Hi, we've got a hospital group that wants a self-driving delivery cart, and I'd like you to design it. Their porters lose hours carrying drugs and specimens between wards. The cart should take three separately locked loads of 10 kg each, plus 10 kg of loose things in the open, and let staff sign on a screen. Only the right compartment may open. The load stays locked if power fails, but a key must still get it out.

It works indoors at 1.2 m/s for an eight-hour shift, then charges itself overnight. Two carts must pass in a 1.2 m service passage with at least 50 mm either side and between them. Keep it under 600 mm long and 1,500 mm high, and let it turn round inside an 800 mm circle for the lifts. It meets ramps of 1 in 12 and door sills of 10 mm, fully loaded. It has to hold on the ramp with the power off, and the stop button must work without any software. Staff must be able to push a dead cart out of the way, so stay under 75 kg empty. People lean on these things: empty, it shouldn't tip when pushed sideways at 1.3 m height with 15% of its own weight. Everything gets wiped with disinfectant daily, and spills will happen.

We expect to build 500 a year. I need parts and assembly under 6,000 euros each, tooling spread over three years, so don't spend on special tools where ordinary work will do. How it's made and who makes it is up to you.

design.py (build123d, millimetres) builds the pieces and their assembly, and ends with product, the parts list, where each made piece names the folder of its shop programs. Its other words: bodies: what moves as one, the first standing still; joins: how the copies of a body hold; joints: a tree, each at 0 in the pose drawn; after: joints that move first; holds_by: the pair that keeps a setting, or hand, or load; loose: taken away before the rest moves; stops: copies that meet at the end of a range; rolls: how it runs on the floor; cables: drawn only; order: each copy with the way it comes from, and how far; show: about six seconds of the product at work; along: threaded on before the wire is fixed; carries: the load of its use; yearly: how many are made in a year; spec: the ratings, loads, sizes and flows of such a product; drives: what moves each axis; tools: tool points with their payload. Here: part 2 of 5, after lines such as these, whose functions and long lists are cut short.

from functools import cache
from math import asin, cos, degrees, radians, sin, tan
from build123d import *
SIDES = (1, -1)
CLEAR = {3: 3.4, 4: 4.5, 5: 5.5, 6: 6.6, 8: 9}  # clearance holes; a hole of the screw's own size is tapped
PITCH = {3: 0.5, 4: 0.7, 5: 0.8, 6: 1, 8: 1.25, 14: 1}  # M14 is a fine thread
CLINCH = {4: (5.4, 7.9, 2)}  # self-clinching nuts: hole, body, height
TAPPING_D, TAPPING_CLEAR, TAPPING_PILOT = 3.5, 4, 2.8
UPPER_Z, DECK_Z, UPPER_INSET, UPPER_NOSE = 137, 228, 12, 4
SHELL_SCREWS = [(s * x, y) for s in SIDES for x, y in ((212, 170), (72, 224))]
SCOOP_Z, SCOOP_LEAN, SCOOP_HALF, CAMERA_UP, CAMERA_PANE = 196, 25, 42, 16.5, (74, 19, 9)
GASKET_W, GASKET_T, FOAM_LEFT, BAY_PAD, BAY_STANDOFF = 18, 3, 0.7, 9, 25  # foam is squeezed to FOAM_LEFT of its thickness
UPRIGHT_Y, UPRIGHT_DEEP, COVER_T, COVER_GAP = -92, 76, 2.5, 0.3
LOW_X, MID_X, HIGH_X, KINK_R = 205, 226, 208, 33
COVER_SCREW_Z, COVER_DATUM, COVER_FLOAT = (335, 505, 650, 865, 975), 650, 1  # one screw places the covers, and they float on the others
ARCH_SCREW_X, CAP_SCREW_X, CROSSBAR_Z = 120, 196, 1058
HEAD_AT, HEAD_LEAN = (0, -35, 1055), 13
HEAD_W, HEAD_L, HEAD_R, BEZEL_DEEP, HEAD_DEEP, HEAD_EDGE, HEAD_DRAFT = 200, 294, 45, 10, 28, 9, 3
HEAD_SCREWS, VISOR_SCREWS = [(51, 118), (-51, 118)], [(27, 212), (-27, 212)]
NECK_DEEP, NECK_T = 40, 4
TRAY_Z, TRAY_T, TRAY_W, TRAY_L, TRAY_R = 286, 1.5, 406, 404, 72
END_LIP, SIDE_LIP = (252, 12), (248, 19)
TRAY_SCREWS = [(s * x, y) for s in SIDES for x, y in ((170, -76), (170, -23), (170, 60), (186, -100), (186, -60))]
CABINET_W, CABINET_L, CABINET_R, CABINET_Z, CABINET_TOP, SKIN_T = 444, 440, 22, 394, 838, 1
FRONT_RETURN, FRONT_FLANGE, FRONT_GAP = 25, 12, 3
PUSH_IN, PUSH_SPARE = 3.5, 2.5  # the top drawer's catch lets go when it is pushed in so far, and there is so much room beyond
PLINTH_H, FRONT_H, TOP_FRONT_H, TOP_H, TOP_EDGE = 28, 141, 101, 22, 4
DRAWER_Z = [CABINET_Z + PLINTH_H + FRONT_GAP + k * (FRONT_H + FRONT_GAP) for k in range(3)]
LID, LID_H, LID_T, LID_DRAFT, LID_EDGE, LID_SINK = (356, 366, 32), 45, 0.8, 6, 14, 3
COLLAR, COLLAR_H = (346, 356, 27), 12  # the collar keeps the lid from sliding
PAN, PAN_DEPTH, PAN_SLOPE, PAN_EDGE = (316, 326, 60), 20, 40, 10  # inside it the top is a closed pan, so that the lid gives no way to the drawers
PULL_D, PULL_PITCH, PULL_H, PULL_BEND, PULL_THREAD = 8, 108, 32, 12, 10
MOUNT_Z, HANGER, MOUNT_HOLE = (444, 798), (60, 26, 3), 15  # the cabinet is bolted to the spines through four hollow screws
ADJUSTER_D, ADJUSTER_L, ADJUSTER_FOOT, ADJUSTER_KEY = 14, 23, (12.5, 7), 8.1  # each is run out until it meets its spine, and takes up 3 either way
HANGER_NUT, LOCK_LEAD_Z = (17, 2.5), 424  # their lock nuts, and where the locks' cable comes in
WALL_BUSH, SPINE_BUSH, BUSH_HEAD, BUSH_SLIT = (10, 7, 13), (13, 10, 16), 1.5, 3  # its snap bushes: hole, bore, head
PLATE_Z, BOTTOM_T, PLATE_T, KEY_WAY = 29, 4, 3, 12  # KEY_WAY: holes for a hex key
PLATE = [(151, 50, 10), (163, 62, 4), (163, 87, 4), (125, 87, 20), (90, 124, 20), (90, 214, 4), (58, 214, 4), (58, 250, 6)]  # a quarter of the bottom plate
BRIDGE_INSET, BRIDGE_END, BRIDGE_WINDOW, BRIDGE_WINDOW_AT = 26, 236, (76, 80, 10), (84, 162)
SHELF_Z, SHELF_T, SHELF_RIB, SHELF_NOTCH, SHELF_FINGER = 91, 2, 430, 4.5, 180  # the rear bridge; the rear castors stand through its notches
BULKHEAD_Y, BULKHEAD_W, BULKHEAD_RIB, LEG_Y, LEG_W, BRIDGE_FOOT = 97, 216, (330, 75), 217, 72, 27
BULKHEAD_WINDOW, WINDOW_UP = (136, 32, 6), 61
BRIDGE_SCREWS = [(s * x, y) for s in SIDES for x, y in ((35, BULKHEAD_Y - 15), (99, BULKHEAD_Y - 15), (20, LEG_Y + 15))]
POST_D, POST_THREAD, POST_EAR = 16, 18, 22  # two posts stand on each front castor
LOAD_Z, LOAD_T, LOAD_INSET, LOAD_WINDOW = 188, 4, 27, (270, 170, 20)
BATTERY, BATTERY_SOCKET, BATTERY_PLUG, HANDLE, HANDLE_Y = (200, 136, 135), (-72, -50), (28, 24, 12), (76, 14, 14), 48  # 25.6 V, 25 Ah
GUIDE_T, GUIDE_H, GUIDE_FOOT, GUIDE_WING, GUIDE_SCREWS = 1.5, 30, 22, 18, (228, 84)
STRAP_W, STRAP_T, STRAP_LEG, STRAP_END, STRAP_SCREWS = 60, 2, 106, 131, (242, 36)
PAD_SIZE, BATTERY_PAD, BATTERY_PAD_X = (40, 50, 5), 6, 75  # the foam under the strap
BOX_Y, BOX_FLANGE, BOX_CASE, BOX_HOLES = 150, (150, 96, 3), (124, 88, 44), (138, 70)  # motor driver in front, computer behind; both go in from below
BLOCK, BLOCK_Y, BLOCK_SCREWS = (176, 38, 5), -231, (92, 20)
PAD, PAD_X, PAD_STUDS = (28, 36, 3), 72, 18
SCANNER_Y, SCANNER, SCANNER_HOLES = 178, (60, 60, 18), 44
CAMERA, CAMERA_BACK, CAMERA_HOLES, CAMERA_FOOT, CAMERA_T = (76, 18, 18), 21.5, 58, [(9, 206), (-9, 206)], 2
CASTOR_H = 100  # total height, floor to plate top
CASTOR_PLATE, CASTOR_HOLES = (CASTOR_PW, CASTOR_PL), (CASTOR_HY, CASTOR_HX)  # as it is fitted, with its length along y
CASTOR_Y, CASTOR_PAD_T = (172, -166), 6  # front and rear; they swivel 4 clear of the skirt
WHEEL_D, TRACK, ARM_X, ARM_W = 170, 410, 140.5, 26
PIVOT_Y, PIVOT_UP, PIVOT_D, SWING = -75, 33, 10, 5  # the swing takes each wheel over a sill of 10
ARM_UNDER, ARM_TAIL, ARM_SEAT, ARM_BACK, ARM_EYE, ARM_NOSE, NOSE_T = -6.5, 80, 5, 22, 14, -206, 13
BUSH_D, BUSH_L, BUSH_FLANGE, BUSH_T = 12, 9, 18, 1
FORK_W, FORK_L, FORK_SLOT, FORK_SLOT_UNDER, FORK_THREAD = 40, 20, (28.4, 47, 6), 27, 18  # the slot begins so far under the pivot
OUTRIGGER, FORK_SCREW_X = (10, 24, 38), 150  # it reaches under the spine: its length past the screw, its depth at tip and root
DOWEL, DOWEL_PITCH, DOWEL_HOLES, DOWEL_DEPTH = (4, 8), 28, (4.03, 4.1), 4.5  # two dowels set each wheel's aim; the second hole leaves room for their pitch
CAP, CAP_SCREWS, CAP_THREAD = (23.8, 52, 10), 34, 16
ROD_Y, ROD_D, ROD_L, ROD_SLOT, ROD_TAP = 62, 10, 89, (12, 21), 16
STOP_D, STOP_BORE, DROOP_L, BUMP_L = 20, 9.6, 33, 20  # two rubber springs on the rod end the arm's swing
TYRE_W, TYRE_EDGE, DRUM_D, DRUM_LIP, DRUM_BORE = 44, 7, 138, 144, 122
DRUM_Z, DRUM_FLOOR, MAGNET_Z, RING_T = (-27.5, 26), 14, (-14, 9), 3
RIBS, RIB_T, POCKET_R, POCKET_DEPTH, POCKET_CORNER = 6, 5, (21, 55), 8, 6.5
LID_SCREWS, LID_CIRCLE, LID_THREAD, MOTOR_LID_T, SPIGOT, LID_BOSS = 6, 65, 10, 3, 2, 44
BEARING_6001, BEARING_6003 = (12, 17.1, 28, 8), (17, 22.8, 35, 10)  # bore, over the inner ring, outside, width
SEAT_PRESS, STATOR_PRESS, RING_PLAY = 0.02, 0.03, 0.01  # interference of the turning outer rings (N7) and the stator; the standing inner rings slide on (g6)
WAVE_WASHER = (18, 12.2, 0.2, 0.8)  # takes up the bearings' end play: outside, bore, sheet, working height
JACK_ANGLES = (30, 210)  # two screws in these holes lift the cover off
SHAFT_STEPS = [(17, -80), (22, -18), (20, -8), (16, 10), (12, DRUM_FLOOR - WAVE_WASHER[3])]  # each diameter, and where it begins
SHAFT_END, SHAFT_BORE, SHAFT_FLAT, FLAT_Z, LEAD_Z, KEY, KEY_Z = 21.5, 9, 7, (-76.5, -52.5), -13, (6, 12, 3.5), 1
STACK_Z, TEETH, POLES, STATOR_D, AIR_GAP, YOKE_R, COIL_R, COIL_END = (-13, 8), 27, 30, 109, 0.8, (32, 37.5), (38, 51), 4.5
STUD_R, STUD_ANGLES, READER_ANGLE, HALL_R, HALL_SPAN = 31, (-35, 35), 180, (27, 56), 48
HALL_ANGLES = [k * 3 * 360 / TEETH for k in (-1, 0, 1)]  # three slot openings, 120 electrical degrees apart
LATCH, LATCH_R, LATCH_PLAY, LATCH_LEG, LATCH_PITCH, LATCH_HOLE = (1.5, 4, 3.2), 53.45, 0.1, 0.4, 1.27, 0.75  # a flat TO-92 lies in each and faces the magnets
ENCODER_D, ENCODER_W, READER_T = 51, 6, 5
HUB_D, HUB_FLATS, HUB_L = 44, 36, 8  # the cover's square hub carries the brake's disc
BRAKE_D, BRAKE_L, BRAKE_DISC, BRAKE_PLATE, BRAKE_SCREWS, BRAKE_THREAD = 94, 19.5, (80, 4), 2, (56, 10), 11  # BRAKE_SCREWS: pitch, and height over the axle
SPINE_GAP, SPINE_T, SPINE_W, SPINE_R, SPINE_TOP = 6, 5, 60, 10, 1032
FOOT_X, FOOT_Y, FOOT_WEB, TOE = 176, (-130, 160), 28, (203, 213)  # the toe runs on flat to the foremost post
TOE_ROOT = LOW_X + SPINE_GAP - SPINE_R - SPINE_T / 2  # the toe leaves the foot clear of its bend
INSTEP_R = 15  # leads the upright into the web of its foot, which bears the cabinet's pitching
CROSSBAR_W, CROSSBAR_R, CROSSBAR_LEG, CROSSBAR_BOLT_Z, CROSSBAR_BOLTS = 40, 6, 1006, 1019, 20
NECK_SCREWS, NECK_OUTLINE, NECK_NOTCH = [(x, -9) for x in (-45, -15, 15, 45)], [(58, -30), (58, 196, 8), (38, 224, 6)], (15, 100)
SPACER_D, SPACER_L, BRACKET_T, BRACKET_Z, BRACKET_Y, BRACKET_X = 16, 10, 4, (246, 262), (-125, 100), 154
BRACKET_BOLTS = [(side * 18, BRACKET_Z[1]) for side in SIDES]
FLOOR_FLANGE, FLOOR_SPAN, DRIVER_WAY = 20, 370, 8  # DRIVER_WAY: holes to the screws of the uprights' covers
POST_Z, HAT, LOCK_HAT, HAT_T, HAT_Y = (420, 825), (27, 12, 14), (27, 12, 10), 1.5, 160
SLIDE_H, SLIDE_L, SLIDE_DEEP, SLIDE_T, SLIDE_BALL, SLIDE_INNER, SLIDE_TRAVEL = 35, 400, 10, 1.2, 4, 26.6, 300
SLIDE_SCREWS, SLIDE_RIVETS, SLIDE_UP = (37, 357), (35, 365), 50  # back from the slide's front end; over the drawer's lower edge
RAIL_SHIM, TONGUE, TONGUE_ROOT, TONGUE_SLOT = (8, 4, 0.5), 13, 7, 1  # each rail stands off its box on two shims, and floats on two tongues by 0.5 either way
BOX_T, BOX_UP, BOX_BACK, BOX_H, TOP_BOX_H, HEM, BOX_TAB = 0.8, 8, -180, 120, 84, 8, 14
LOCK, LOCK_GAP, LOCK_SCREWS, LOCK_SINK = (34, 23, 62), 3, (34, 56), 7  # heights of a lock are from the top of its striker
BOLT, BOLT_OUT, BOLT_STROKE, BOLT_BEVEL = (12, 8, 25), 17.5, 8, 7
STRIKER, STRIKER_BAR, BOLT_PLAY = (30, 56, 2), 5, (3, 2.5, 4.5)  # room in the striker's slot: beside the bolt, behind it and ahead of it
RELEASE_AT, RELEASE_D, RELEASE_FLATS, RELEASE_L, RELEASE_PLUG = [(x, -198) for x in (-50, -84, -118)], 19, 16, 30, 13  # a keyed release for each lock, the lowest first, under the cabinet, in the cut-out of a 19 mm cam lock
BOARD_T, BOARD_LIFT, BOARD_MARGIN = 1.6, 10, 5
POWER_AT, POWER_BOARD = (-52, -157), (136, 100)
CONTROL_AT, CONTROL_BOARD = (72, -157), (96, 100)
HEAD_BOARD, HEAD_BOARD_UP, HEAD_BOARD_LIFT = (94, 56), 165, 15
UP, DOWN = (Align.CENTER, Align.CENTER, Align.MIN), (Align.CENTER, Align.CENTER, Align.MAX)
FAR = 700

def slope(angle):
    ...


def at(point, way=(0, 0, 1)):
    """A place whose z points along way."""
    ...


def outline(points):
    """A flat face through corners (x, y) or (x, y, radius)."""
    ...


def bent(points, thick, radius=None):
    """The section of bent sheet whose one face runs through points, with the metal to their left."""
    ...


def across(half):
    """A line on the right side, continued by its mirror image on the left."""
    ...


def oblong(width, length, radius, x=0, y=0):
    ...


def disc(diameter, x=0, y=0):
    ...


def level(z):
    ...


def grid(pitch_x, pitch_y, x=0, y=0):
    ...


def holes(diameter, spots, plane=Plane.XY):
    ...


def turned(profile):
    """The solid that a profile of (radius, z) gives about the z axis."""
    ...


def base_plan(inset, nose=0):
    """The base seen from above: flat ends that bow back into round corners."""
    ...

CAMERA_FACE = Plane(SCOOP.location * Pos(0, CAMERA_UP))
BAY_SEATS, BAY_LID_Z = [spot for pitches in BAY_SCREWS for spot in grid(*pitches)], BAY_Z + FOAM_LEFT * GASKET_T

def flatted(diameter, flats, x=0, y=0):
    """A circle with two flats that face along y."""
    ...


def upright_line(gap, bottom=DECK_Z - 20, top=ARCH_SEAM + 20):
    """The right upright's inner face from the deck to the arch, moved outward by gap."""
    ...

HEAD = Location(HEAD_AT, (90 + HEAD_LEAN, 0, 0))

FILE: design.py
# ---------------------------------------------------------------- tray and cabinet

def make_tray():
    margin = 2 * TRAY_T + 1
    with BuildPart() as tray:
        extrude(oblong(TRAY_W - 2 * margin, TRAY_L - 2 * margin, TRAY_R), amount=TRAY_T)
        for plane, span, (length, height) in ((Plane.XZ, TRAY_W, SIDE_LIP), (Plane.YZ, TRAY_L, END_LIP)):
            extrude(plane * bent(across([(-span / 2, height), (-span / 2, 0)]), TRAY_T), amount=length / 2, both=True)
        tops = [face for face in tray.faces().filter_by(Plane.XY) if face.center().Z > 2 * TRAY_T]
        fillet([edge for face in tops for edge in face.edges() if edge.length < 2 * TRAY_T], 3)
        with Locations(*TRAY_SCREWS):
            Hole(CLEAR[4] / 2)
    return tray.part


WALL_X, WALL_Y = CABINET_W / 2, CABINET_L / 2
WALL_FRONT = WALL_Y - FRONT_RETURN - PUSH_IN - PUSH_SPARE
HIDDEN_SCREW_Z = [z for z in COVER_SCREW_Z if CABINET_Z < z < CABINET_TOP]


def make_cabinet_wall():
    with BuildPart() as wall:
        line = across([(FRONT_FLANGE - WALL_X, WALL_FRONT), (-WALL_X, WALL_FRONT), (-WALL_X, -WALL_Y, CABINET_R)])
        extrude(bent(line, SKIN_T), amount=CABINET_TOP - CABINET_Z - TOP_EDGE - 1)
        with Locations(*[at((0, UPRIGHT_Y, z - CABINET_Z), (1, 0, 0)) for z in MOUNT_Z]):
            Hole(MOUNT_HOLE / 2)
        extrude(Plane.YZ * disc(WALL_BUSH[0], UPRIGHT_Y, LOCK_LEAD_Z - CABINET_Z), amount=FAR, mode=Mode.SUBTRACT)
        with Locations(*[at((0, UPRIGHT_Y, z - CABINET_Z), (1, 0, 0)) for z in HIDDEN_SCREW_Z]):
            Hole(DRIVER_WAY / 2)
    return wall.part


def front_panel(height, pull):
    """A panel as wide as the cabinet, with rolled ends and a flange along top and bottom."""
    half = WALL_X - CABINET_R - 4
    with BuildPart() as panel:
        extrude(bent(across([(WALL_X, WALL_Y - FRONT_RETURN), (WALL_X, WALL_Y, CABINET_R)]), SKIN_T), amount=height)
        with Locations((0, WALL_Y, 0), (0, WALL_Y, height)):
            Box(2 * half + 3 * SKIN_T, 10, 6 * SKIN_T, mode=Mode.SUBTRACT)  # bend reliefs
        extrude(Plane.YZ * bent([(WALL_Y - FRONT_FLANGE, 0), (WALL_Y, 0), (WALL_Y, height), (WALL_Y - FRONT_FLANGE, height)], SKIN_T), amount=half, both=True)
        if pull:
            with Locations(*[at((side * PULL_PITCH / 2, WALL_Y, height / 2), (0, 1, 0)) for side in SIDES]):
                Hole(CLEAR[4] / 2)
    return panel.part


def make_plinth():
    return front_panel(PLINTH_H, False)


def make_drawer_front():
    return front_panel(FRONT_H, True)


def make_top_drawer_front():
    return front_panel(TOP_FRONT_H, False)


def top_form(depth=0, drop=TOP_H):
    """The solid under the cabinet's top, depth under its skin, with a sunken seat for the lid, a collar inside it."""
    grow, run = SKIN_T + 0.1 - depth, 2
    with BuildPart() as collar:
        loft([level(up - LID_SINK - depth) * oblong(COLLAR[0] - 2 * inset, COLLAR[1] - 2 * inset, COLLAR[2] - inset)
              for up in (-1, COLLAR_H) for inset in [up * slope(LID_DRAFT) + 0.9 * depth]], ruled=True)
        fillet(collar.edges().group_by(Axis.Z)[-1], TOP_EDGE - depth)
    with BuildPart() as seat:
        loft([level(z - depth) * oblong(LID[0] + 2 * out, LID[1] + 2 * out, LID[2] + out)
              for z, out in ((-LID_SINK, 2 + depth / 4), (LID_SINK, 2 + 2 * run * LID_SINK + depth / 4))], ruled=True)
        add(collar.part, mode=Mode.SUBTRACT)
        fillet(seat.edges().group_by(Axis.Z)[0], 3 + depth)
    with BuildPart() as pan:
        loft([level(COLLAR_H - LID_SINK - down - depth) * oblong(PAN[0] - 2 * inset, PAN[1] - 2 * inset, PAN[2] - inset)
              for down in (PAN_DEPTH, -2) for inset in [down * PAN_SLOPE / PAN_DEPTH - depth / 4]], ruled=True)
        fillet(pan.edges().group_by(Axis.Z)[0], PAN_EDGE + depth)
    with BuildPart() as body:
        extrude(level(-drop) * oblong(CABINET_W + 2 * grow, CABINET_L + 2 * grow, CABINET_R + grow), amount=drop - depth)
        add(seat.part, mode=Mode.SUBTRACT)
        crest = max(body.faces().group_by(Axis.Z)[-1], key=lambda face: face.bounding_box().size.X)
        fillet(crest.outer_wire().edges() + crest.inner_wires()[0].edges(), TOP_EDGE - depth)
        add(collar.part)
        add(pan.part, mode=Mode.SUBTRACT)
        fillet(body.faces().sort_by(Axis.Z)[-1].inner_wires()[0].edges(), PAN_EDGE - depth)
    return body.part


def make_cabinet_top():
    with BuildPart() as top:
        add(top_form())
        add(top_form(SKIN_T), mode=Mode.SUBTRACT)
    return top.part


def lid_form(depth=0, drop=0):
    with BuildPart() as body:
        loft([level(z) * oblong(LID[0] - 2 * inset, LID[1] - 2 * inset, LID[2] - inset)
              for z in (-drop, LID_H - depth) for inset in [z * slope(LID_DRAFT) + depth / cos(radians(LID_DRAFT))]], ruled=True)
        fillet(body.edges().group_by(Axis.Z)[-1], LID_EDGE - depth)
    return body.part


def make_lid():
    with BuildPart() as lid:
        add(lid_form())
        add(lid_form(LID_T), mode=Mode.SUBTRACT)
        with GridLocations(0, PULL_PITCH, 1, 2):
            Hole(CLEAR[4] / 2)
    return lid.part


def make_pull():
    crown = PULL_H - PULL_D / 2
    with BuildPart() as pull:
        with BuildLine(Plane.XZ):
            FilletPolyline(*across([(PULL_PITCH / 2, 0), (PULL_PITCH / 2, crown)]), radius=PULL_BEND)
        with BuildSketch():
            with Locations((PULL_PITCH / 2, 0)):
                Circle(PULL_D / 2)
        sweep()
        with GridLocations(PULL_PITCH, 0, 2, 1):
            Cylinder(4 / 2, PULL_THREAD, align=UP, mode=Mode.SUBTRACT)
    return pull.part


# ---------------------------------------------------------------- chassis

FLOOR_Z, BRIDGE_TOP, SHELF_TOP, LOAD_TOP, AXLE_Z = PLATE_Z + BOTTOM_T, CASTOR_H + PLATE_T, SHELF_Z + SHELF_T, LOAD_Z + LOAD_T, WHEEL_D / 2
CASTOR_X, POST_X, POST_FOOT = ARM_X + CASTOR_HOLES[0] / 2, ARM_X + CASTOR_HOLES[0], BRIDGE_TOP + CASTOR_PAD_T  # a castor's inner screws lie in line with the arm
CASTORS = [(side * CASTOR_X, y) for y in CASTOR_Y for side in SIDES]  # front right, front left, rear right, rear left


def board_holes(size, x=0, y=0):
    return grid(size[0] - 2 * BOARD_MARGIN, size[1] - 2 * BOARD_MARGIN, x, y)


BOARD_SEATS = board_holes(POWER_BOARD, *POWER_AT) + board_holes(CONTROL_BOARD, *CONTROL_AT)
BOX_SCREWS = [spot for end in SIDES for spot in grid(*BOX_HOLES, 0, end * BOX_Y)]
POSTS, FRONT_PAD_SCREWS, REAR_PAD_SCREWS, NOSE_SCREWS = ([(side * x, y + k * CASTOR_HOLES[1] / 2) for side in SIDES for k in SIDES] for y in CASTOR_Y for x in (POST_X, ARM_X))
FORK_FEET, FORK_TOPS, OUTRIGGERS = ([(side * x, PIVOT_Y) for side in SIDES] for x in (ARM_X, FORK_SCREW_X, POST_X))
DOWELS = [(x + k * DOWEL_PITCH / 2, y) for x, y in FORK_FEET for k in SIDES]
STUDS = [(side * PAD_X, BLOCK_Y + k * PAD_STUDS / 2) for side in SIDES for k in SIDES]


def make_bottom_plate():
    half = [(x, -y, r) for x, y, r in PLATE[::-1]] + PLATE
    with BuildPart() as plate:
        extrude(outline(across(half)), amount=BOTTOM_T)
        extrude(holes(4, [(x, end * y) for x, y in BRIDGE_SCREWS for end in SIDES] + grid(*GUIDE_SCREWS) + BOX_SCREWS + grid(*BLOCK_SCREWS, 0, BLOCK_Y)), amount=BOTTOM_T, mode=Mode.SUBTRACT)
        extrude(holes(DOWEL[0], DOWELS) + holes(CLEAR[8], FORK_FEET), amount=BOTTOM_T, mode=Mode.SUBTRACT)
        extrude(holes(CLEAR[6], [(side * ARM_X, ROD_Y) for side in SIDES]), amount=BOTTOM_T, mode=Mode.SUBTRACT)
        extrude(holes(KEY_WAY, grid(2 * ARM_X, CAP_SCREWS)), amount=BOTTOM_T, mode=Mode.SUBTRACT)  # a motor is unclamped from below
        extrude([oblong(BOX_CASE[0] + 2, BOX_CASE[1] + 2, 4, 0, end * BOX_Y) for end in SIDES], amount=BOTTOM_T, mode=Mode.SUBTRACT)  # driver and computer pass here
    return plate.part


def bridge_sheet(z, thick, rib):
    """A deck at z that stands on a bulkhead and a leg, and carries a skirt."""
    flat = (BULKHEAD_Y + 2 * thick + 1, LEG_Y - 2 * thick - 3)
    with BuildPart() as bridge:
        extrude(level(z) * base_plan(BRIDGE_INSET), amount=thick)
        extrude(outline(across([(FAR / 2, flat[0]), (FAR / 2, BRIDGE_END), (LEG_W / 2 + 6, BRIDGE_END, 4), (LEG_W / 2 + 6, flat[1], 2)])), amount=FAR, mode=Mode.INTERSECT)
        extrude(Plane.YZ * bent([(BULKHEAD_Y - BRIDGE_FOOT, FLOOR_Z), (BULKHEAD_Y + thick, FLOOR_Z), (BULKHEAD_Y + thick, z), (flat[0] + 5, z)], thick), amount=rib / 2, both=True)
        extrude([Plane.XZ * oblong(FAR, 2 * BULKHEAD_RIB[1], 6, side * (BULKHEAD_W + FAR) / 2) for side in SIDES], amount=-FAR, mode=Mode.SUBTRACT)
        extrude(Plane.YZ * bent([(flat[1] - 5, z), (LEG_Y - thick, z), (LEG_Y - thick, FLOOR_Z), (LEG_Y + BRIDGE_FOOT, FLOOR_Z)], thick), amount=LEG_W / 2, both=True)
        extrude(Plane.XZ.offset(-BULKHEAD_Y) * oblong(*BULKHEAD_WINDOW, 0, WINDOW_UP), amount=-thick, mode=Mode.SUBTRACT)
        extrude(holes(CLEAR[4], BRIDGE_SCREWS, level(FLOOR_Z)) + holes(CLEAR[4], SHELL_SCREWS, level(z)), amount=thick, mode=Mode.SUBTRACT)
    return bridge.part


def make_castor_bridge():
    """It ties the front castors together and carries the scanner. Their load goes past it, through pads and posts."""
    with BuildPart() as bridge:
        add(bridge_sheet(CASTOR_H, PLATE_T, BULKHEAD_RIB[0]))
        windows = [level(CASTOR_H) * oblong(*BRIDGE_WINDOW, side * BRIDGE_WINDOW_AT[0], BRIDGE_WINDOW_AT[1]) for side in SIDES]
        extrude(windows + holes(CLEAR[8], POSTS + FRONT_PAD_SCREWS, level(CASTOR_H)), amount=PLATE_T, mode=Mode.SUBTRACT)
        extrude(holes(CLEAR[3], grid(SCANNER_HOLES, SCANNER_HOLES, 0, SCANNER_Y), level(CASTOR_H)), amount=PLATE_T, mode=Mode.SUBTRACT)
    return bridge.part


def make_board_bridge():
    """It stands the other way round, behind the battery, and carries the two boards."""
    inner, outer, start = ARM_X - ARM_W / 2 - SHELF_NOTCH, CASTOR_X + CASTOR_PLATE[0] / 2 + SHELF_NOTCH, -CASTOR_Y[1] - CASTOR_PLATE[1] / 2 - SHELF_NOTCH
    notch = [(inner, start, 6), (outer, start, 6), (outer, SHELF_FINGER, 4), (FAR, SHELF_FINGER), (FAR, FAR), (inner, FAR)]
    with BuildPart() as bridge:
        add(bridge_sheet(SHELF_Z, SHELF_T, SHELF_RIB))
        extrude([level(SHELF_Z) * outline([(side * x, *rest) for x, *rest in notch]) for side in SIDES], amount=SHELF_T, dir=(0, 0, 1), mode=Mode.SUBTRACT)
        extrude(holes(CLEAR[3], [(-x, -y) for x, y in BOARD_SEATS], level(SHELF_Z)), amount=SHELF_T, mode=Mode.SUBTRACT)
    return bridge.part


def make_castor_pad():
    """It backs a castor's whole plate. Two screws end in it, and two go on into the posts or the arm."""
    with BuildPart() as pad:
        extrude(oblong(*CASTOR_PLATE, 5), amount=CASTOR_PAD_T)
        extrude([disc(8 if x > 0 else CLEAR[8], x, y) for x, y in grid(*CASTOR_HOLES)], amount=CASTOR_PAD_T, mode=Mode.SUBTRACT)
    return pad.part


def make_post():
    length = LOAD_Z - POST_FOOT
    with BuildPart() as post:
        Cylinder(POST_D / 2, length, align=UP)
        chamfer(post.edges().filter_by(GeomType.CIRCLE), 0.5)
        with Locations((0, 0, 0), (0, 0, length)):
            Cylinder(8 / 2, 2 * POST_THREAD, mode=Mode.SUBTRACT)
    return post.part


def make_load_plate():
    with BuildPart() as plate:
        extrude(base_plan(LOAD_INSET, UPPER_NOSE), amount=LOAD_T)
        extrude(oblong(*LOAD_WINDOW), amount=LOAD_T, mode=Mode.SUBTRACT)  # the battery lifts out through this
        extrude([oblong(STRAP_W, STRAP_W, 4, side * (STRAP_LEG + STRAP_T + STRAP_W / 2)) for side in SIDES], amount=LOAD_T)  # ears for its strap
        extrude(holes(POST_EAR, POSTS), amount=LOAD_T)
        extrude(holes(CLINCH[4][0], grid(*STRAP_SCREWS)), amount=LOAD_T, mode=Mode.SUBTRACT)
        extrude([oblong(30, 32, 4, side * (LOW_X + SPINE_GAP + SPINE_T + 15), UPRIGHT_Y - 27) for side in SIDES], amount=LOAD_T, mode=Mode.SUBTRACT)  # cables to the uprights
        extrude(holes(CLEAR[8], POSTS + OUTRIGGERS + FORK_TOPS) + holes(CLEAR[4], CAMERA_FOOT + BAY_SEATS + [(x, end * y) for x, y in SHELL_SCREWS for end in SIDES]), amount=LOAD_T, mode=Mode.SUBTRACT)
    return plate.part


BATTERY_TOP = FLOOR_Z + BATTERY[2]
STRAP_Z = BATTERY_TOP + FOAM_LEFT * BATTERY_PAD


def make_battery_guide():
    side, end = BATTERY[0] / 2 + 0.5, BATTERY[1] / 2 + 0.5
    with BuildPart() as guide:
        extrude(Plane.XZ * bent([(side, GUIDE_H), (side, 0), (side + GUIDE_T + GUIDE_FOOT, 0)], GUIDE_T), amount=end - 3 * GUIDE_T, both=True)
        extrude(level(4 * GUIDE_T) * bent([(side - GUIDE_WING, end), (side, end), (side, -end), (side - GUIDE_WING, -end)], GUIDE_T), amount=GUIDE_H - 4 * GUIDE_T)
        extrude(holes(CLEAR[4], grid(*GUIDE_SCREWS)), amount=GUIDE_T, mode=Mode.SUBTRACT)
    return guide.part


def make_battery_strap():
    with BuildPart() as strap:
        extrude(Plane.XZ * bent(across([(-STRAP_END, LOAD_TOP), (-STRAP_LEG, LOAD_TOP), (-STRAP_LEG, STRAP_Z)]), STRAP_T), amount=STRAP_W / 2, both=True)
        extrude(holes(CLEAR[4], grid(*STRAP_SCREWS), level(LOAD_TOP)), amount=STRAP_T, mode=Mode.SUBTRACT)
    return strap.part


def make_battery_pad():
    with BuildPart() as pad:
        extrude(oblong(*PAD_SIZE), amount=BATTERY_PAD)
    return pad.part


def make_contact_block():
    with BuildPart() as block:
        extrude(oblong(*BLOCK[:2], 5), amount=BLOCK[2])
        extrude(holes(CLEAR[4], grid(*BLOCK_SCREWS) + grid(2 * PAD_X, PAD_STUDS)), amount=BLOCK[2], mode=Mode.SUBTRACT)
        extrude(holes(CLEAR[4], [(x, -y - BLOCK_Y) for x, y in BRIDGE_SCREWS if y > LEG_Y]), amount=BLOCK[2], mode=Mode.SUBTRACT)  # room for the tips of the bridge's screws
    return block.part


def make_contact_pad():
    with BuildPart() as pad:
        extrude(oblong(*PAD[:2], 4), amount=PAD[2])
        extrude(holes(4, [(0, k * PAD_STUDS / 2) for k in SIDES]), amount=PAD[2], mode=Mode.SUBTRACT)  # for self-clinching studs
    return pad.part


CAMERA_SEAT = CAMERA_FACE.offset(-CAMERA_BACK)
CAMERA_SCREWS = [(side * CAMERA_HOLES / 2, 3) for side in SIDES]


def make_camera_bracket():
    top, seat = CAMERA_SEAT.from_local_coords((0, 10, 0)), CAMERA_SEAT.origin
    corner = seat.Y + (seat.Z - LOAD_TOP) * slope(SCOOP_LEAN)
    with BuildPart() as bracket:
        extrude(Plane.YZ * bent([(CAMERA_FOOT[0][1] - 9, LOAD_TOP), (corner, LOAD_TOP), (top.Y, top.Z)], CAMERA_T), amount=18, both=True)
        extrude(CAMERA_SEAT * oblong(CAMERA[0] - 2, 13, 3, 0, 3.5), amount=-CAMERA_T)
        extrude(holes(CLEAR[3], CAMERA_SCREWS, CAMERA_SEAT), amount=-CAMERA_T, mode=Mode.SUBTRACT)
        extrude(holes(CLEAR[4], CAMERA_FOOT, level(LOAD_TOP)), amount=CAMERA_T, mode=Mode.SUBTRACT)
    return bracket.part


# ---------------------------------------------------------------- suspension

SLOT_R = SHAFT_STEPS[0][0] / 2 + 0.025
NOSE_UNDER, ARM_TOP = CASTOR_H + CASTOR_PAD_T - AXLE_Z, PIVOT_UP + ARM_EYE
ARM_OUTLINE = [(ARM_TAIL, ARM_UNDER, 3), (ARM_TAIL, ARM_SEAT, 3), (43, ARM_SEAT, 8), (35, ARM_BACK, 8), (-30, ARM_BACK, 20), (PIVOT_Y + 11, ARM_TOP, 14), (PIVOT_Y - 15, ARM_TOP, 30),
               (ARM_NOSE, NOSE_UNDER + NOSE_T, 4), (ARM_NOSE, NOSE_UNDER, 1), (PIVOT_Y - 5, NOSE_UNDER, 20), (-32, ARM_UNDER, 10)]
BRAKE_HOLES, NOSE_HOLES = [(k * BRAKE_SCREWS[0] / 2, BRAKE_SCREWS[1]) for k in SIDES], [(0, y) for _, y in NOSE_SCREWS[:2]]


def shaft_slot():
    return outline(across([(SLOT_R, 2 * ARM_UNDER), (SLOT_R, SLOT_R, SLOT_R)]))


def make_swing_arm():
    with BuildPart() as arm:
        extrude(Plane.YZ * outline(ARM_OUTLINE), amount=ARM_W / 2, both=True)
        extrude(Plane.YZ * shaft_slot(), amount=ARM_W, both=True, mode=Mode.SUBTRACT)  # takes the motor's shaft
        extrude(Plane.YZ * disc(BUSH_D, PIVOT_Y, PIVOT_UP), amount=ARM_W, both=True, mode=Mode.SUBTRACT)
        chamfer([e for e in arm.edges().filter_by(GeomType.CIRCLE) if abs(e.radius - BUSH_D / 2) < 0.01], 0.4)
        extrude(holes(6, [(0, k * CAP_SCREWS / 2) for k in SIDES], level(ARM_UNDER)), amount=CAP_THREAD, mode=Mode.SUBTRACT)
        extrude(holes(CLEAR[5], BRAKE_HOLES, Plane.YZ), amount=ARM_W, both=True, mode=Mode.SUBTRACT)
        extrude(oblong(*ROD_SLOT, ROD_SLOT[0] / 2, 0, ROD_Y), amount=ARM_BACK, both=True, mode=Mode.SUBTRACT)
        extrude(holes(8, NOSE_HOLES), amount=ARM_TOP, mode=Mode.SUBTRACT)  # for the rear castor
    return arm.part


def make_shaft_cap():
    with BuildPart() as cap:
        extrude(oblong(*CAP[:2], 4), amount=CAP[2])
        extrude(holes(CLEAR[6], [(0, k * CAP_SCREWS / 2) for k in SIDES]), amount=CAP[2], mode=Mode.SUBTRACT)
    return cap.part


PIVOT_H, FORK_H, PIVOT_BORE = AXLE_Z + PIVOT_UP - FLOOR_Z, LOAD_Z - FLOOR_Z, PIVOT_D + 0.03
FORK_REACH, FORK_SLOT_UP = POST_X - ARM_X + OUTRIGGER[0], PIVOT_H - FORK_SLOT_UNDER + FORK_SLOT[1] / 2
FORK_OUTLINE = [(-FORK_W / 2, 0), (FORK_W / 2, 0), (FORK_W / 2, FORK_H - OUTRIGGER[2], 8), (FORK_REACH, FORK_H - OUTRIGGER[1], 4), (FORK_REACH, FORK_H), (-FORK_W / 2, FORK_H)]
FORK_HOLES = [(x - ARM_X, 0) for x in (FORK_SCREW_X, POST_X)]


def make_pivot_bracket():
    """A column with a window for the arm. It stands on its dowels in the bottom plate, and the spine is bolted to its outrigger."""
    with BuildPart() as bracket:
        extrude(Plane.XZ * outline(FORK_OUTLINE), amount=FORK_L / 2, both=True)
        extrude(Plane.YZ * disc(PIVOT_BORE, 0, PIVOT_H), amount=FORK_W, both=True, mode=Mode.SUBTRACT)
        chamfer(bracket.edges().filter_by(GeomType.CIRCLE).filter_by(lambda edge: edge.is_closed).sort_by(Axis.X)[-1], 0.4)
        extrude([disc(d, k * DOWEL_PITCH / 2, 0) for d, k in zip(DOWEL_HOLES, SIDES)], amount=DOWEL_DEPTH, mode=Mode.SUBTRACT)
        chamfer(bracket.edges().filter_by(GeomType.CIRCLE).group_by(Axis.Z)[0], 0.4)
        extrude(Plane.XZ * oblong(*FORK_SLOT, 0, FORK_SLOT_UP), amount=FORK_L, both=True, mode=Mode.SUBTRACT)
        extrude(holes(8, FORK_HOLES, level(FORK_H - FORK_THREAD)) + [disc(8)], amount=FORK_THREAD, mode=Mode.SUBTRACT)
    return bracket.part


def make_spring_rod():
    with BuildPart() as rod:
        Cylinder(ROD_D / 2, ROD_L, align=UP)
        chamfer(rod.edges().filter_by(GeomType.CIRCLE), 0.5)
        with Locations((0, 0, 0), (0, 0, ROD_L)):
            Cylinder(6 / 2, 2 * ROD_TAP, mode=Mode.SUBTRACT)
    return rod.part


def sleeve(outside, bore, length):
    with BuildPart() as tube:
        Cylinder(outside / 2, length, align=UP)
        Cylinder(bore / 2, length, align=UP, mode=Mode.SUBTRACT)
    return tube.part


def make_droop_stop():
    return sleeve(STOP_D, STOP_BORE, DROOP_L)


def make_bump_stop():
    return sleeve(STOP_D, STOP_BORE, BUMP_L)


# ---------------------------------------------------------------- hub motor

BEARING_Z = SHAFT_STEPS[1][1] - BEARING_6003[3]  # the cover's bearing begins here
LID_Z = DRUM_Z[0] - MOTOR_LID_T
LID_HOLES = [(LID_CIRCLE * cos(radians(a)), LID_CIRCLE * sin(radians(a))) for a in range(0, 360, 360 // LID_SCREWS)]
BOARD_Z = STACK_Z[0] - COIL_END - 0.5  # lower end of the stator's studs
BRAKE_Z = ARM_X + ARM_W / 2 - TRACK / 2  # the brake's back lies on the arm


def polar(radius, angle):
    return radius * cos(radians(angle)), radius * sin(radians(angle))


def shaft_profile():
    """The shaft's outside as (radius, z), with a lead-in on every step."""
    points = [(SHAFT_STEPS[0][0] / 2 - 0.5, SHAFT_STEPS[0][1]), (SHAFT_STEPS[0][0] / 2, SHAFT_STEPS[0][1] + 0.5)]
    for (before, _), (after, z) in zip(SHAFT_STEPS, SHAFT_STEPS[1:]):
        points += [(before / 2, z), (after / 2 - 0.3, z), (after / 2, z + 0.3)] if after > before else [(before / 2, z - 0.3), (before / 2 - 0.3, z), (after / 2, z)]
    return points + [(SHAFT_STEPS[-1][0] / 2, SHAFT_END - 0.5), (SHAFT_STEPS[-1][0] / 2 - 0.5, SHAFT_END)]


KEY_FLOOR, BORE_END = SHAFT_STEPS[2][0] / 2 - KEY[2], LEAD_Z + 1

SHAFT_SEATS = [(SHAFT_STEPS[0][0] - RING_PLAY, SHAFT_STEPS[0][1], SHAFT_STEPS[1][1]), (SHAFT_STEPS[2][0] + STATOR_PRESS, SHAFT_STEPS[2][1], SHAFT_STEPS[3][1]),
               (SHAFT_STEPS[4][0] - RING_PLAY, SHAFT_STEPS[4][1], SHAFT_END)]  # the ground seats: diameter, from, to
JACK_HOLES = [polar(LID_CIRCLE, angle) for angle in JACK_ANGLES]


def make_motor_shaft():
    with BuildPart() as shaft:
        ground = {round(diameter): diameter for diameter, _, _ in SHAFT_SEATS}
        revolve(Plane.XZ * outline([(0, SHAFT_STEPS[0][1]), *[(ground.get(2 * r, 2 * r) / 2, z) for r, z in shaft_profile()], (0, SHAFT_END)]), Axis.Z)
        bore = [(0, BORE_END + 0.3 * SHAFT_BORE), (SHAFT_BORE / 2, BORE_END), (SHAFT_BORE / 2, SHAFT_STEPS[0][1]), (0, SHAFT_STEPS[0][1])]
        revolve(Plane.XZ * outline(bore), Axis.Z, mode=Mode.SUBTRACT)  # the cables leave through the shaft
        extrude(Plane.YZ * disc(SHAFT_BORE - 0.5, 0, LEAD_Z), amount=20, mode=Mode.SUBTRACT)
        with Locations((SHAFT_FLAT + 5, 0, FLAT_Z[0])):
            Box(10, 20, FLAT_Z[1] - FLAT_Z[0], align=UP, mode=Mode.SUBTRACT)  # the cap bears on this flat
        extrude(Plane.YZ.offset(KEY_FLOOR) * oblong(KEY[0], KEY[1], KEY[0] / 2, 0, KEY_Z), amount=10, mode=Mode.SUBTRACT)  # keyway, DIN 6885
    return shaft.part


def drum_pocket():
    """One of the hollows between the ribs of the drum's floor."""
    with BuildSketch() as pocket:
        Circle(POCKET_R[1])
        Circle(POCKET_R[0], mode=Mode.SUBTRACT)
        tip = RIB_T / 2 / sin(radians(180 / RIBS))
        add(outline([(tip, 0), *[(tip + x, y) for x, y in (polar(200, -180 / RIBS), polar(200, 180 / RIBS))]]), mode=Mode.INTERSECT)
        fillet(pocket.vertices(), POCKET_CORNER)
    return pocket.sketch


def make_motor_drum():
    seat, relief, seat_z = (BEARING_6001[2] - SEAT_PRESS) / 2, BEARING_6001[2] / 2 - 3, DRUM_FLOOR + BEARING_6001[3]
    with BuildPart() as drum:
        revolve(Plane.XZ * outline([(DRUM_BORE / 2 + 0.5, DRUM_Z[0]), (DRUM_D / 2 - 0.5, DRUM_Z[0]), (DRUM_D / 2, DRUM_Z[0] + 0.5), (DRUM_D / 2, TYRE_W / 2), (DRUM_LIP / 2, TYRE_W / 2),
                                    (DRUM_LIP / 2, DRUM_Z[1] - 1), (DRUM_LIP / 2 - 1, DRUM_Z[1]), (0, DRUM_Z[1]), (0, seat_z + 1), (relief, seat_z + 1), (relief, seat_z), (seat, seat_z),
                                    (seat, DRUM_FLOOR + 0.5), (seat + 0.5, DRUM_FLOOR), (DRUM_BORE / 2 - 2, DRUM_FLOOR), (DRUM_BORE / 2 - 2, MAGNET_Z[1]), (DRUM_BORE / 2, MAGNET_Z[1]), (DRUM_BORE / 2, DRUM_Z[0] + 0.5)]), Axis.Z)
        extrude([Pos(0, 0, DRUM_FLOOR) * Rot(0, 0, k * 360 / RIBS) * drum_pocket().face() for k in range(RIBS)], amount=POCKET_DEPTH, dir=(0, 0, 1), mode=Mode.SUBTRACT)
        extrude(holes(4, LID_HOLES, level(DRUM_Z[0])), amount=LID_THREAD, mode=Mode.SUBTRACT)
    return drum.part


def make_motor_cover():
    seat, spigot, inner, end = (BEARING_6003[2] - SEAT_PRESS) / 2, DRUM_BORE / 2 - 0.03, DRUM_Z[0] + SPIGOT, SHAFT_STEPS[1][1]
    bore, hub = BEARING_6003[2] / 2 - 4, LID_Z - HUB_L
    with BuildPart() as cover:
        revolve(Plane.XZ * outline([(bore, hub), (HUB_D / 2 - 0.5, hub), (HUB_D / 2, hub + 0.5), (HUB_D / 2, LID_Z), (DRUM_D / 2 - 0.5, LID_Z), (DRUM_D / 2, LID_Z + 0.5), (DRUM_D / 2, DRUM_Z[0]),
                                    (spigot, DRUM_Z[0]), (spigot, inner - 0.5), (spigot - 0.5, inner), (LID_BOSS / 2 + 2, inner), (LID_BOSS / 2 + 2, end - ENCODER_W), (LID_BOSS / 2, end - ENCODER_W),
                                    (LID_BOSS / 2, end - 0.5), (LID_BOSS / 2 - 0.5, end), (seat + 0.5, end), (seat, end - 0.5), (seat, BEARING_Z), (bore, BEARING_Z)]), Axis.Z)
        with BuildSketch(level(hub)):
            Circle(HUB_D)
            Rectangle(HUB_FLATS, HUB_FLATS, mode=Mode.SUBTRACT)
        extrude(amount=HUB_L - 0.5, mode=Mode.SUBTRACT)
        extrude(holes(CLEAR[4], LID_HOLES, level(LID_Z)) + holes(4, JACK_HOLES, level(LID_Z)), amount=MOTOR_LID_T, mode=Mode.SUBTRACT)
    return cover.part


def make_tyre():
    with BuildPart() as tyre:
        revolve(Plane.XZ * outline([(DRUM_D / 2, -TYRE_W / 2), (WHEEL_D / 2, -TYRE_W / 2, TYRE_EDGE), (WHEEL_D / 2, TYRE_W / 2, TYRE_EDGE), (DRUM_D / 2, TYRE_W / 2)]), Axis.Z)
    return tyre.part


# ---------------------------------------------------------------- boards

LATCH_SEATS = [Rot(0, 0, angle) * Pos(LATCH_R, 0) for angle in HALL_ANGLES]


def make_hall_board():
    with BuildPart() as board:
        with BuildSketch():
            Circle(HALL_R[1])
            Circle(HALL_R[0], mode=Mode.SUBTRACT)
            add(outline([(0, 0), polar(200, -HALL_SPAN), polar(200, HALL_SPAN)]), mode=Mode.INTERSECT)
            with Locations(*[polar(STUD_R, a) for a in STUD_ANGLES]):
                Circle(3.2 / 2, mode=Mode.SUBTRACT)
            with Locations(*LATCH_SEATS):
                with GridLocations(0, LATCH_PITCH, 1, 3):
                    Circle(LATCH_HOLE / 2, mode=Mode.SUBTRACT)
        extrude(amount=BOARD_T)
    return board.part


def bare_board(size):
    with BuildPart() as board:
        extrude(oblong(*size, 3), amount=BOARD_T)
        extrude(holes(3.2, board_holes(size)), amount=BOARD_T, mode=Mode.SUBTRACT)
    return board.part


def make_power_board():
    return bare_board(POWER_BOARD)


def make_control_board():
    return bare_board(CONTROL_BOARD)


# ---------------------------------------------------------------- frame

SPINE_OUT = SPINE_GAP + SPINE_T


def make_right_spine():
    line = [(FOOT_X, LOAD_TOP), (LOW_X + SPINE_OUT, LOAD_TOP), *[p[:2] for p in upright_line(SPINE_OUT)[1:-1]], (HIGH_X + SPINE_OUT, SPINE_TOP)]
    (heel, ball), web, back, front = FOOT_Y, LOAD_TOP + FOOT_WEB, UPRIGHT_Y - SPINE_W / 2, UPRIGHT_Y + SPINE_W / 2
    with BuildPart() as spine:
        extrude(Plane.XZ * bent(line, SPINE_T, SPINE_R), amount=FAR, both=True)
        extrude(Plane.YZ * outline([(heel, 0), (ball, 0), (ball, web), (front, web, INSTEP_R), (front, 2 * FAR), (back, 2 * FAR), (back, web, 5), (heel, web)]), amount=FAR, mode=Mode.INTERSECT)
        extrude(level(LOAD_TOP) * outline([(FOOT_X, ball), (TOE_ROOT, ball), (*TOE, 10), (FOOT_X, TOE[1], 4)]), amount=SPINE_T)
        extrude(holes(CLEAR[8], POSTS + OUTRIGGERS, level(LOAD_TOP)), amount=SPINE_T, mode=Mode.SUBTRACT)
        for diameter, spots in ((CLEAR[4], [(0, COVER_DATUM)]), (TAPPING_D + 2 * COVER_FLOAT, [(0, z) for z in COVER_SCREW_Z if z != COVER_DATUM]), (8, BRACKET_BOLTS),
                                (6, [(0, z) for z in MOUNT_Z]), (SPINE_BUSH[0], [(0, LOCK_LEAD_Z)]), (5, [(k * CROSSBAR_BOLTS / 2, CROSSBAR_BOLT_Z) for k in SIDES])):
            extrude(holes(diameter, [(UPRIGHT_Y + y, z) for y, z in spots], Plane.YZ), amount=FAR, mode=Mode.SUBTRACT)
    return spine.part


def make_left_spine():
    with BuildPart() as spine:
        add(mirror(make_right_spine(), Plane.YZ, mode=Mode.PRIVATE))
    return spine.part


def make_crossbar():
    with BuildPart() as bar:
        extrude(Plane.XZ * bent(across([(-HIGH_X - SPINE_OUT, CROSSBAR_LEG), (-HIGH_X - SPINE_OUT, CROSSBAR_Z)]), SPINE_T, CROSSBAR_R), amount=CROSSBAR_W / 2, both=True)
        extrude(holes(CLEAR[5], [(k * CROSSBAR_BOLTS / 2, CROSSBAR_BOLT_Z) for k in SIDES], Plane.YZ), amount=FAR, both=True, mode=Mode.SUBTRACT)
        for diameter, spots in ((CLEAR[4], NECK_SCREWS), (4, [(k * ARCH_SCREW_X, 0) for k in SIDES]), (CLEAR[4], [(k * CAP_SCREW_X, 0) for k in SIDES])):
            extrude(holes(diameter, spots, level(CROSSBAR_Z)), amount=SPINE_T, mode=Mode.SUBTRACT)
    return bar.part


NECK = Plane(HEAD * Pos(0, 0, NECK_DEEP))
HEAD_BOARD_SEATS = board_holes(HEAD_BOARD, 0, HEAD_BOARD_UP)


def make_neck_bracket():
    foot_z, top = CROSSBAR_Z + SPINE_T, NECK.from_local_coords((0, HEAD_L, 0))
    corner = NECK.origin.Y - (foot_z - NECK.origin.Z) * slope(HEAD_LEAN)
    notch = [(NECK_NOTCH[0], NECK_OUTLINE[-1][1], 4), (*NECK_NOTCH, 8)]  # the two buttons pass here
    with BuildPart() as neck:
        extrude(Plane.YZ * bent([(UPRIGHT_Y - CROSSBAR_W / 2, foot_z), (corner, foot_z), (top.Y, top.Z)], NECK_T), amount=HEAD_W / 2, both=True)
        extrude(NECK * outline(across(NECK_OUTLINE + notch)), amount=HEAD_L, both=True, mode=Mode.INTERSECT)
        extrude(holes(4, [(x, UPRIGHT_Y + y) for x, y in NECK_SCREWS], level(foot_z)), amount=NECK_T, mode=Mode.SUBTRACT)
        extrude(holes(4, HEAD_SCREWS, NECK) + holes(CLEAR[4], VISOR_SCREWS, NECK) + holes(3, HEAD_BOARD_SEATS, NECK), amount=NECK_T, mode=Mode.SUBTRACT)
    return neck.part


BRACKET_FACE = LOW_X + SPINE_GAP - SPACER_L


def make_right_tray_bracket():
    back, front = BRACKET_Y
    with BuildPart() as bracket:
        extrude(Plane.XZ * bent([(BRACKET_FACE, BRACKET_Z[0]), (BRACKET_FACE, TRAY_Z), (BRACKET_X, TRAY_Z)], BRACKET_T), amount=FAR, both=True)
        extrude(Plane.YZ * outline([(back, BRACKET_Z[0], 5), (UPRIGHT_Y + 40, BRACKET_Z[0], 30), (front, TRAY_Z - 18, 3), (front, TRAY_Z + 1), (back, TRAY_Z + 1)]), amount=FAR, mode=Mode.INTERSECT)
        extrude(holes(CLEAR[8], [(UPRIGHT_Y + y, z) for y, z in BRACKET_BOLTS], Plane.YZ), amount=FAR, mode=Mode.SUBTRACT)
        extrude(holes(4, TRAY_SCREWS, level(TRAY_Z)), amount=-BRACKET_T, mode=Mode.SUBTRACT)
    return bracket.part


def make_left_tray_bracket():
    with BuildPart() as bracket:
        add(mirror(make_right_tray_bracket(), Plane.YZ, mode=Mode.PRIVATE))
    return bracket.part


# ---------------------------------------------------------------- inside the cabinet

SLIDE_X = WALL_X - SKIN_T - HAT[2]
SLIDE_Y = HAT_Y + SLIDE_SCREWS[0]
BOX_X, BOX_FRONT = SLIDE_X - SLIDE_DEEP - RAIL_SHIM[2], WALL_Y - SKIN_T
LOCK_Y, STRIKER_Z = LOCK_HAT[2] + SKIN_T - WALL_Y, [z + BOX_UP for z in DRAWER_Z]
RAIL_NUT_Z, LOCK_NUT_Z = [z + SLIDE_UP for z in DRAWER_Z], [z + up for z in STRIKER_Z for up in LOCK_SCREWS]


def make_cabinet_floor():
    side, back, edge = WALL_X - SKIN_T, WALL_Y - SKIN_T, 3 * SKIN_T
    with BuildPart() as floor:
        extrude(outline(across([(side - edge, edge - back, CABINET_R - 4), (side - edge, FLOOR_SPAN / 2 + 2), (side - FRONT_FLANGE - 2, FLOOR_SPAN / 2 + 2, 1), (side - FRONT_FLANGE - 2, back - edge, 12)])), amount=SKIN_T)
        extrude(Plane.XZ * bent(across([(-side, FLOOR_FLANGE), (-side, 0)]), SKIN_T), amount=FLOOR_SPAN / 2, both=True)
        extrude(Plane.YZ * bent([(-back, FLOOR_FLANGE), (-back, 0), (0, 0)], SKIN_T), amount=FLOOR_SPAN / 2, both=True)
        extrude([flatted(RELEASE_D + 0.2, RELEASE_FLATS + 0.2, *spot) for spot in RELEASE_AT], amount=SKIN_T, dir=(0, 0, 1), mode=Mode.SUBTRACT)
    return floor.part


def hat_post(section, heights):
    """A hat section with holes for clinch nuts."""
    half, crown, depth = section
    with BuildPart() as post:
        extrude(bent(across([(-half, 0), (-crown, 0), (-crown, depth - HAT_T)]), HAT_T), amount=POST_Z[1] - POST_Z[0])
        extrude(holes(CLINCH[4][0], [(0, z - POST_Z[0]) for z in heights], Plane.XZ), amount=-depth, mode=Mode.SUBTRACT)
    return post.part


def make_slide_post():
    return hat_post(HAT, RAIL_NUT_Z)


def make_lock_post():
    return hat_post(LOCK_HAT, LOCK_NUT_Z)


def make_hanger():
    """It is welded inside the wall, and tapped for an adjusting screw."""
    with BuildPart() as hanger:
        extrude(oblong(*HANGER[:2], 3), amount=HANGER[2])
        Hole(ADJUSTER_D / 2)
    return hanger.part


def make_adjusting_screw():
    """Its foot stands on the spine. A hex key turns it by its bore, through which the mounting bolt then passes."""
    foot, length = ADJUSTER_FOOT
    with BuildPart() as screw:
        add(turned([(0, 0), (foot / 2, 0), (foot / 2, length), (ADJUSTER_D / 2, length), (ADJUSTER_D / 2, ADJUSTER_L - 0.5), (ADJUSTER_D / 2 - 0.5, ADJUSTER_L), (0, ADJUSTER_L)]))
        extrude(hexagon(ADJUSTER_KEY), amount=ADJUSTER_L, mode=Mode.SUBTRACT)
    return screw.part


def make_striker():
    """Its origin lies on the bolt's axis. The bar behind the slot lifts the bolt by its bevel as the drawer shuts."""
    (width, length, thick), (aside, behind, ahead) = STRIKER, BOLT_PLAY
    with BuildPart() as striker:
        extrude(oblong(width, length, 4, 0, (length - BOLT[1]) / 2 - behind - STRIKER_BAR), amount=thick)
        extrude(oblong(BOLT[0] + 2 * aside, BOLT[1] + behind + ahead, 1, 0, (ahead - behind) / 2), amount=thick, mode=Mode.SUBTRACT)
    return striker.part


def tongue_slot(y):
    """The cut that frees a tongue of a side wall, round the rivet at y."""
    half, top = TONGUE / 2, SLIDE_UP - BOX_UP + TONGUE / 2
    return bent([(y - half, TONGUE_ROOT), (y - half, top, 3), (y + half, top, 3), (y + half, TONGUE_ROOT)], TONGUE_SLOT)


def drawer_box(height, pull):
    """A folded tray with hemmed edges; its front wall lies against the drawer's front. Tabs on the side walls are spot welded to the front and back walls."""
    corner, crown, lap = 2 * BOX_T + 0.3, height - BOX_T, BOX_T + 0.05
    tabs, short = [(BOX_X - BOX_TAB, BOX_BACK + lap), (BOX_X, BOX_BACK + lap), (BOX_X, BOX_FRONT - lap), (BOX_X - BOX_TAB, BOX_FRONT - lap)], lap + 4 * BOX_T

    def hemmed(x):
        return [(x - 2 * BOX_T, height - HEM), (x - 2 * BOX_T, crown), (x, crown), (x, 0)]
    with BuildPart() as box:
        extrude(Plane.XZ.offset(short - BOX_FRONT) * bent(across(hemmed(-BOX_X)), BOX_T), amount=BOX_FRONT - BOX_BACK - 2 * short)
        extrude(Plane.YZ * bent([*hemmed(BOX_BACK), (BOX_FRONT, 0), (BOX_FRONT, height)], BOX_T), amount=BOX_X - corner, both=True)
        for side in SIDES:
            extrude(level(5 * BOX_T) * bent([(side * x, y) for x, y in tabs[::side]], BOX_T), amount=height - HEM - 8 * BOX_T)
        extrude(holes(4.2, [(SLIDE_Y - y, SLIDE_UP - BOX_UP) for y in SLIDE_RIVETS], Plane.YZ), amount=FAR, both=True, mode=Mode.SUBTRACT)
        extrude([Plane.YZ * tongue_slot(SLIDE_Y - y) for y in SLIDE_RIVETS], amount=FAR, both=True, mode=Mode.SUBTRACT)
        if pull:
            extrude(holes(CLEAR[4], [(side * PULL_PITCH / 2, FRONT_H / 2 - BOX_UP) for side in SIDES], Plane.XZ), amount=-FAR, mode=Mode.SUBTRACT)
    return box.part


def make_drawer_box():
    return drawer_box(BOX_H, True)


def make_top_drawer_box():
    return drawer_box(TOP_BOX_H, False)


# ---------------------------------------------------------------- bought fasteners

SOCKET_HEADS = {6: (10, 5)}  # ISO 4762: head, key
BUTTON_HEADS = {3: (5.7, 1.65, 2), 4: (7.6, 2.2, 2.5), 5: (9.5, 2.75, 3), 6: (10.5, 3.3, 4), 8: (14, 4.4, 5)}  # ISO 7380: head, height, key
STANDOFFS = {3: (5.5, 6), 4: (7, 8)}  # flats, stud


def shank(d, length):
    tip = min(0.12 * d, 0.6)
    return [(0, -length), (d / 2 - tip, -length), (d / 2, tip - length), (d / 2, 0)]


def hexagon(flats, z=0):
    return level(z) * outline([polar(flats / 2 / cos(radians(30)), 60 * k) for k in range(6)])


@cache
def make_socket_screw(d, length):
    head, key = SOCKET_HEADS[d]
    with BuildPart() as screw:
        add(turned([*shank(d, length), (head / 2, 0), (head / 2, 0.9 * d), (0.45 * head, d), (0, d)]))
        extrude(hexagon(key, d), amount=-0.55 * d, mode=Mode.SUBTRACT)
    return screw.part


@cache
def make_button_screw(d, length):
    head, height, key = BUTTON_HEADS[d]
    with BuildPart() as screw:
        add(turned([*shank(d, length), (head / 2, 0), (head / 2, 0.15 * height), (0.38 * head, height, 0.28 * head), (0, height)]))
        extrude(hexagon(key, height), amount=-0.6 * height, mode=Mode.SUBTRACT)
    return screw.part


@cache
def make_tapping_screw(length):
    with BuildPart() as screw:
        add(turned([(0, -length), (0.35, -length), (TAPPING_D / 2, 2.8 - length), (TAPPING_D / 2, 0), (3.3, 0), (3.3, 2.9, 1.4), (0, 2.9)]))
        with Locations((0, 0, 2.9)):
            Box(3.6, 0.8, 3, mode=Mode.SUBTRACT)
            Box(0.8, 3.6, 3, mode=Mode.SUBTRACT)
    return screw.part


@cache
def make_nut(d, flats, height, collar=0):
    with BuildPart() as nut:
        extrude(hexagon(flats), amount=height)
        if collar:
            add(turned([(0, height), (0.47 * flats, height), (0.4 * flats, height + collar), (0, height + collar)]))
        Hole(d / 2)
    return nut.part


@cache
def make_standoff(d, length):
    (flats, stud), pitch = STANDOFFS[d], PITCH[d]
    with BuildPart() as standoff:
        Cylinder(0.59 * flats, length, align=UP)
        chamfer(standoff.edges().filter_by(GeomType.CIRCLE), 0.08 * flats)
        with BuildSketch():
            RegularPolygon(flats / 2, 6, major_radius=False, rotation=30)
        extrude(amount=length, mode=Mode.INTERSECT)
        with Locations((0, 0, length)):
            Cylinder(d / 2, stud, align=DOWN, mode=Mode.SUBTRACT)
        Cylinder(d / 2 - 0.65 * pitch, 1.5 * pitch, align=DOWN)  # undercut
        with Locations((0, 0, -1.5 * pitch)):
            Cylinder(d / 2, stud - 1.5 * pitch, align=DOWN)
        chamfer(standoff.edges().group_by(Axis.Z)[0], 0.6 * pitch)
    return standoff.part


@cache
def make_clinch_nut(d):
    hole, body, height = CLINCH[d]
    return turned([(d / 2, -0.9), (hole / 2, -0.9), (hole / 2, 0), (body / 2, 0), (body / 2, height), (d / 2, height)])


def make_shoulder_screw():
    with BuildPart() as screw:
        add(turned([*shank(8, 13)[:3], (4, -2.8), (3.1, -2.8), (3.1, 0), (PIVOT_D / 2 - 0.3, 0), (PIVOT_D / 2 - 0.01, 0.3), (PIVOT_D / 2 - 0.01, FORK_W), (8, FORK_W), (8, FORK_W + 6.4), (7.4, FORK_W + 7), (0, FORK_W + 7)]))
        extrude(hexagon(5, FORK_W + 7), amount=-4.2, mode=Mode.SUBTRACT)
    return screw.part


def make_pivot_bush():
    bore = PIVOT_D / 2 + 0.02
    return turned([(bore, BUSH_T - BUSH_L), (BUSH_D / 2 - 0.4, BUSH_T - BUSH_L), (BUSH_D / 2, BUSH_T - BUSH_L + 0.8), (BUSH_D / 2, 0), (BUSH_FLANGE / 2, 0), (BUSH_FLANGE / 2, BUSH_T), (bore, BUSH_T)])


def make_rivet():
    grip = SLIDE_T + RAIL_SHIM[2] + BOX_T
    return turned([(0, -grip - 2.4), (2.6, -grip - 2.4, 2.4), (3.5, -grip), (2, -grip), (2, 0), (3.5, 0), (2.6, 2.4, 2.4), (0, 2.4)])


def make_stud():
    return turned([(0, 0), (2, 0), (2, 15.5), (1.55, 16), (0, 16)])


def make_dowel(d, length):
    return turned([(0, 0), (0.4 * d, 0), (d / 2, 0.1 * d), (d / 2, length - 0.1 * d), (0.4 * d, length), (0, length)])


def make_wave_washer():
    outside, bore, thick, height = WAVE_WASHER

    def wavy(radius):
        return Edge.make_spline([(*polar(radius, angle), (height - thick) / 2 * (1 + cos(radians(3 * angle)))) for angle in range(0, 360, 10)], periodic=True)
    with BuildPart() as washer:
        extrude(Face.make_surface_from_curves(wavy(bore / 2), wavy(outside / 2)), amount=thick, dir=(0, 0, 1))
    return washer.part


def make_key():
    with BuildPart() as key:
        extrude(Plane.YZ.offset(KEY_FLOOR) * oblong(KEY[0], KEY[1], KEY[0] / 2, 0, KEY_Z), amount=KEY[0])
    return key.part


def make_inner_ring(bearing):
    return sleeve(bearing[1], bearing[0], bearing[3])


def make_outer_ring(bearing):
    return sleeve(bearing[2], bearing[1] + 0.5, bearing[3])


# ---------------------------------------------------------------- bought motor parts

TOOTH_ANGLE = 180 / TEETH  # of the first tooth, so that a slot opens at 0


def make_stator_core():
    low, high = STACK_Z
    with BuildPart() as core:
        with BuildSketch(level(low)):
            with PolarLocations((YOKE_R[1] + STATOR_D / 2) / 2 - 1, TEETH, TOOTH_ANGLE):
                Rectangle(STATOR_D / 2 - YOKE_R[1], 3.6)
            with PolarLocations(STATOR_D / 2, TEETH, TOOTH_ANGLE):
                Rectangle(5, 10.4)  # tooth tips
            Circle(STATOR_D / 2, mode=Mode.INTERSECT)
            Circle(YOKE_R[1])
            Circle(YOKE_R[0], mode=Mode.SUBTRACT)
        extrude(amount=high - low)
        with Locations(*[seat * Pos(-LATCH[0] / 2 - LATCH_PLAY, 0, low) for seat in LATCH_SEATS]):  # notches for the Hall latches
            Box(2 * LATCH[0], LATCH[1] + 2 * LATCH_PLAY, LATCH[2] + 2 * LATCH_PLAY, align=(Align.MIN, Align.CENTER, Align.MIN), mode=Mode.SUBTRACT)
        extrude(level(-4) * disc(2 * YOKE_R[0] + 1), amount=4)  # spider
        extrude(level(SHAFT_STEPS[2][1]) * disc(34), amount=16)
        studs = [polar(STUD_R, a) for a in (*STUD_ANGLES, READER_ANGLE)]
        extrude(holes(6, studs), amount=BOARD_Z)
        extrude(holes(3, studs, level(BOARD_Z)), amount=8, mode=Mode.SUBTRACT)
        Hole(SHAFT_STEPS[2][0] / 2)
        Box(KEY_FLOOR + KEY[0] + 0.3, KEY[0], 30, align=(Align.MIN, Align.CENTER, Align.CENTER), mode=Mode.SUBTRACT)
    return core.part


def make_stator_winding():
    middle, stack = sum(STACK_Z) / 2, STACK_Z[1] - STACK_Z[0]
    with BuildPart() as coil:
        extrude(Plane.YZ.offset(COIL_R[0]) * oblong(8.2, stack + 2 * COIL_END, 3.5, 0, middle), amount=COIL_R[1] - COIL_R[0])
        with Locations((COIL_R[0], 0, middle)):
            Box(40, 3.6, stack, mode=Mode.SUBTRACT)
    with BuildPart() as winding:
        with PolarLocations(0, TEETH, TOOTH_ANGLE):
            add(coil.part)
        add(Pos(0, 0, STACK_Z[0] - 3) * sleeve(2 * COIL_R[0] + 2, 2 * COIL_R[0] - 4, 2))  # the phases' connections
    return winding.part


def make_hall_latch():
    """Its legs reach down through the Hall board."""
    with BuildPart() as latch:
        with Locations((0, 0, STACK_Z[0] + LATCH_PLAY)):
            Box(*LATCH, align=UP)
            with GridLocations(0, LATCH_PITCH, 1, 3):
                Box(LATCH_LEG, LATCH_LEG, STACK_Z[0] - BOARD_Z + BOARD_T + 1, align=DOWN)
    return latch.part


def make_magnet_ring():
    inside, back = STATOR_D / 2 + AIR_GAP, DRUM_BORE / 2 - RING_T
    with BuildPart() as ring:
        with BuildSketch(level(MAGNET_Z[0])):
            Circle(DRUM_BORE / 2 - 0.04)
            Circle(back, mode=Mode.SUBTRACT)
            with PolarLocations(inside + 2, POLES):
                Rectangle(4, 10.4)
        extrude(amount=MAGNET_Z[1] - MAGNET_Z[0])
    return ring.part


def make_encoder_ring():
    return sleeve(ENCODER_D, LID_BOSS + 0.06, ENCODER_W)
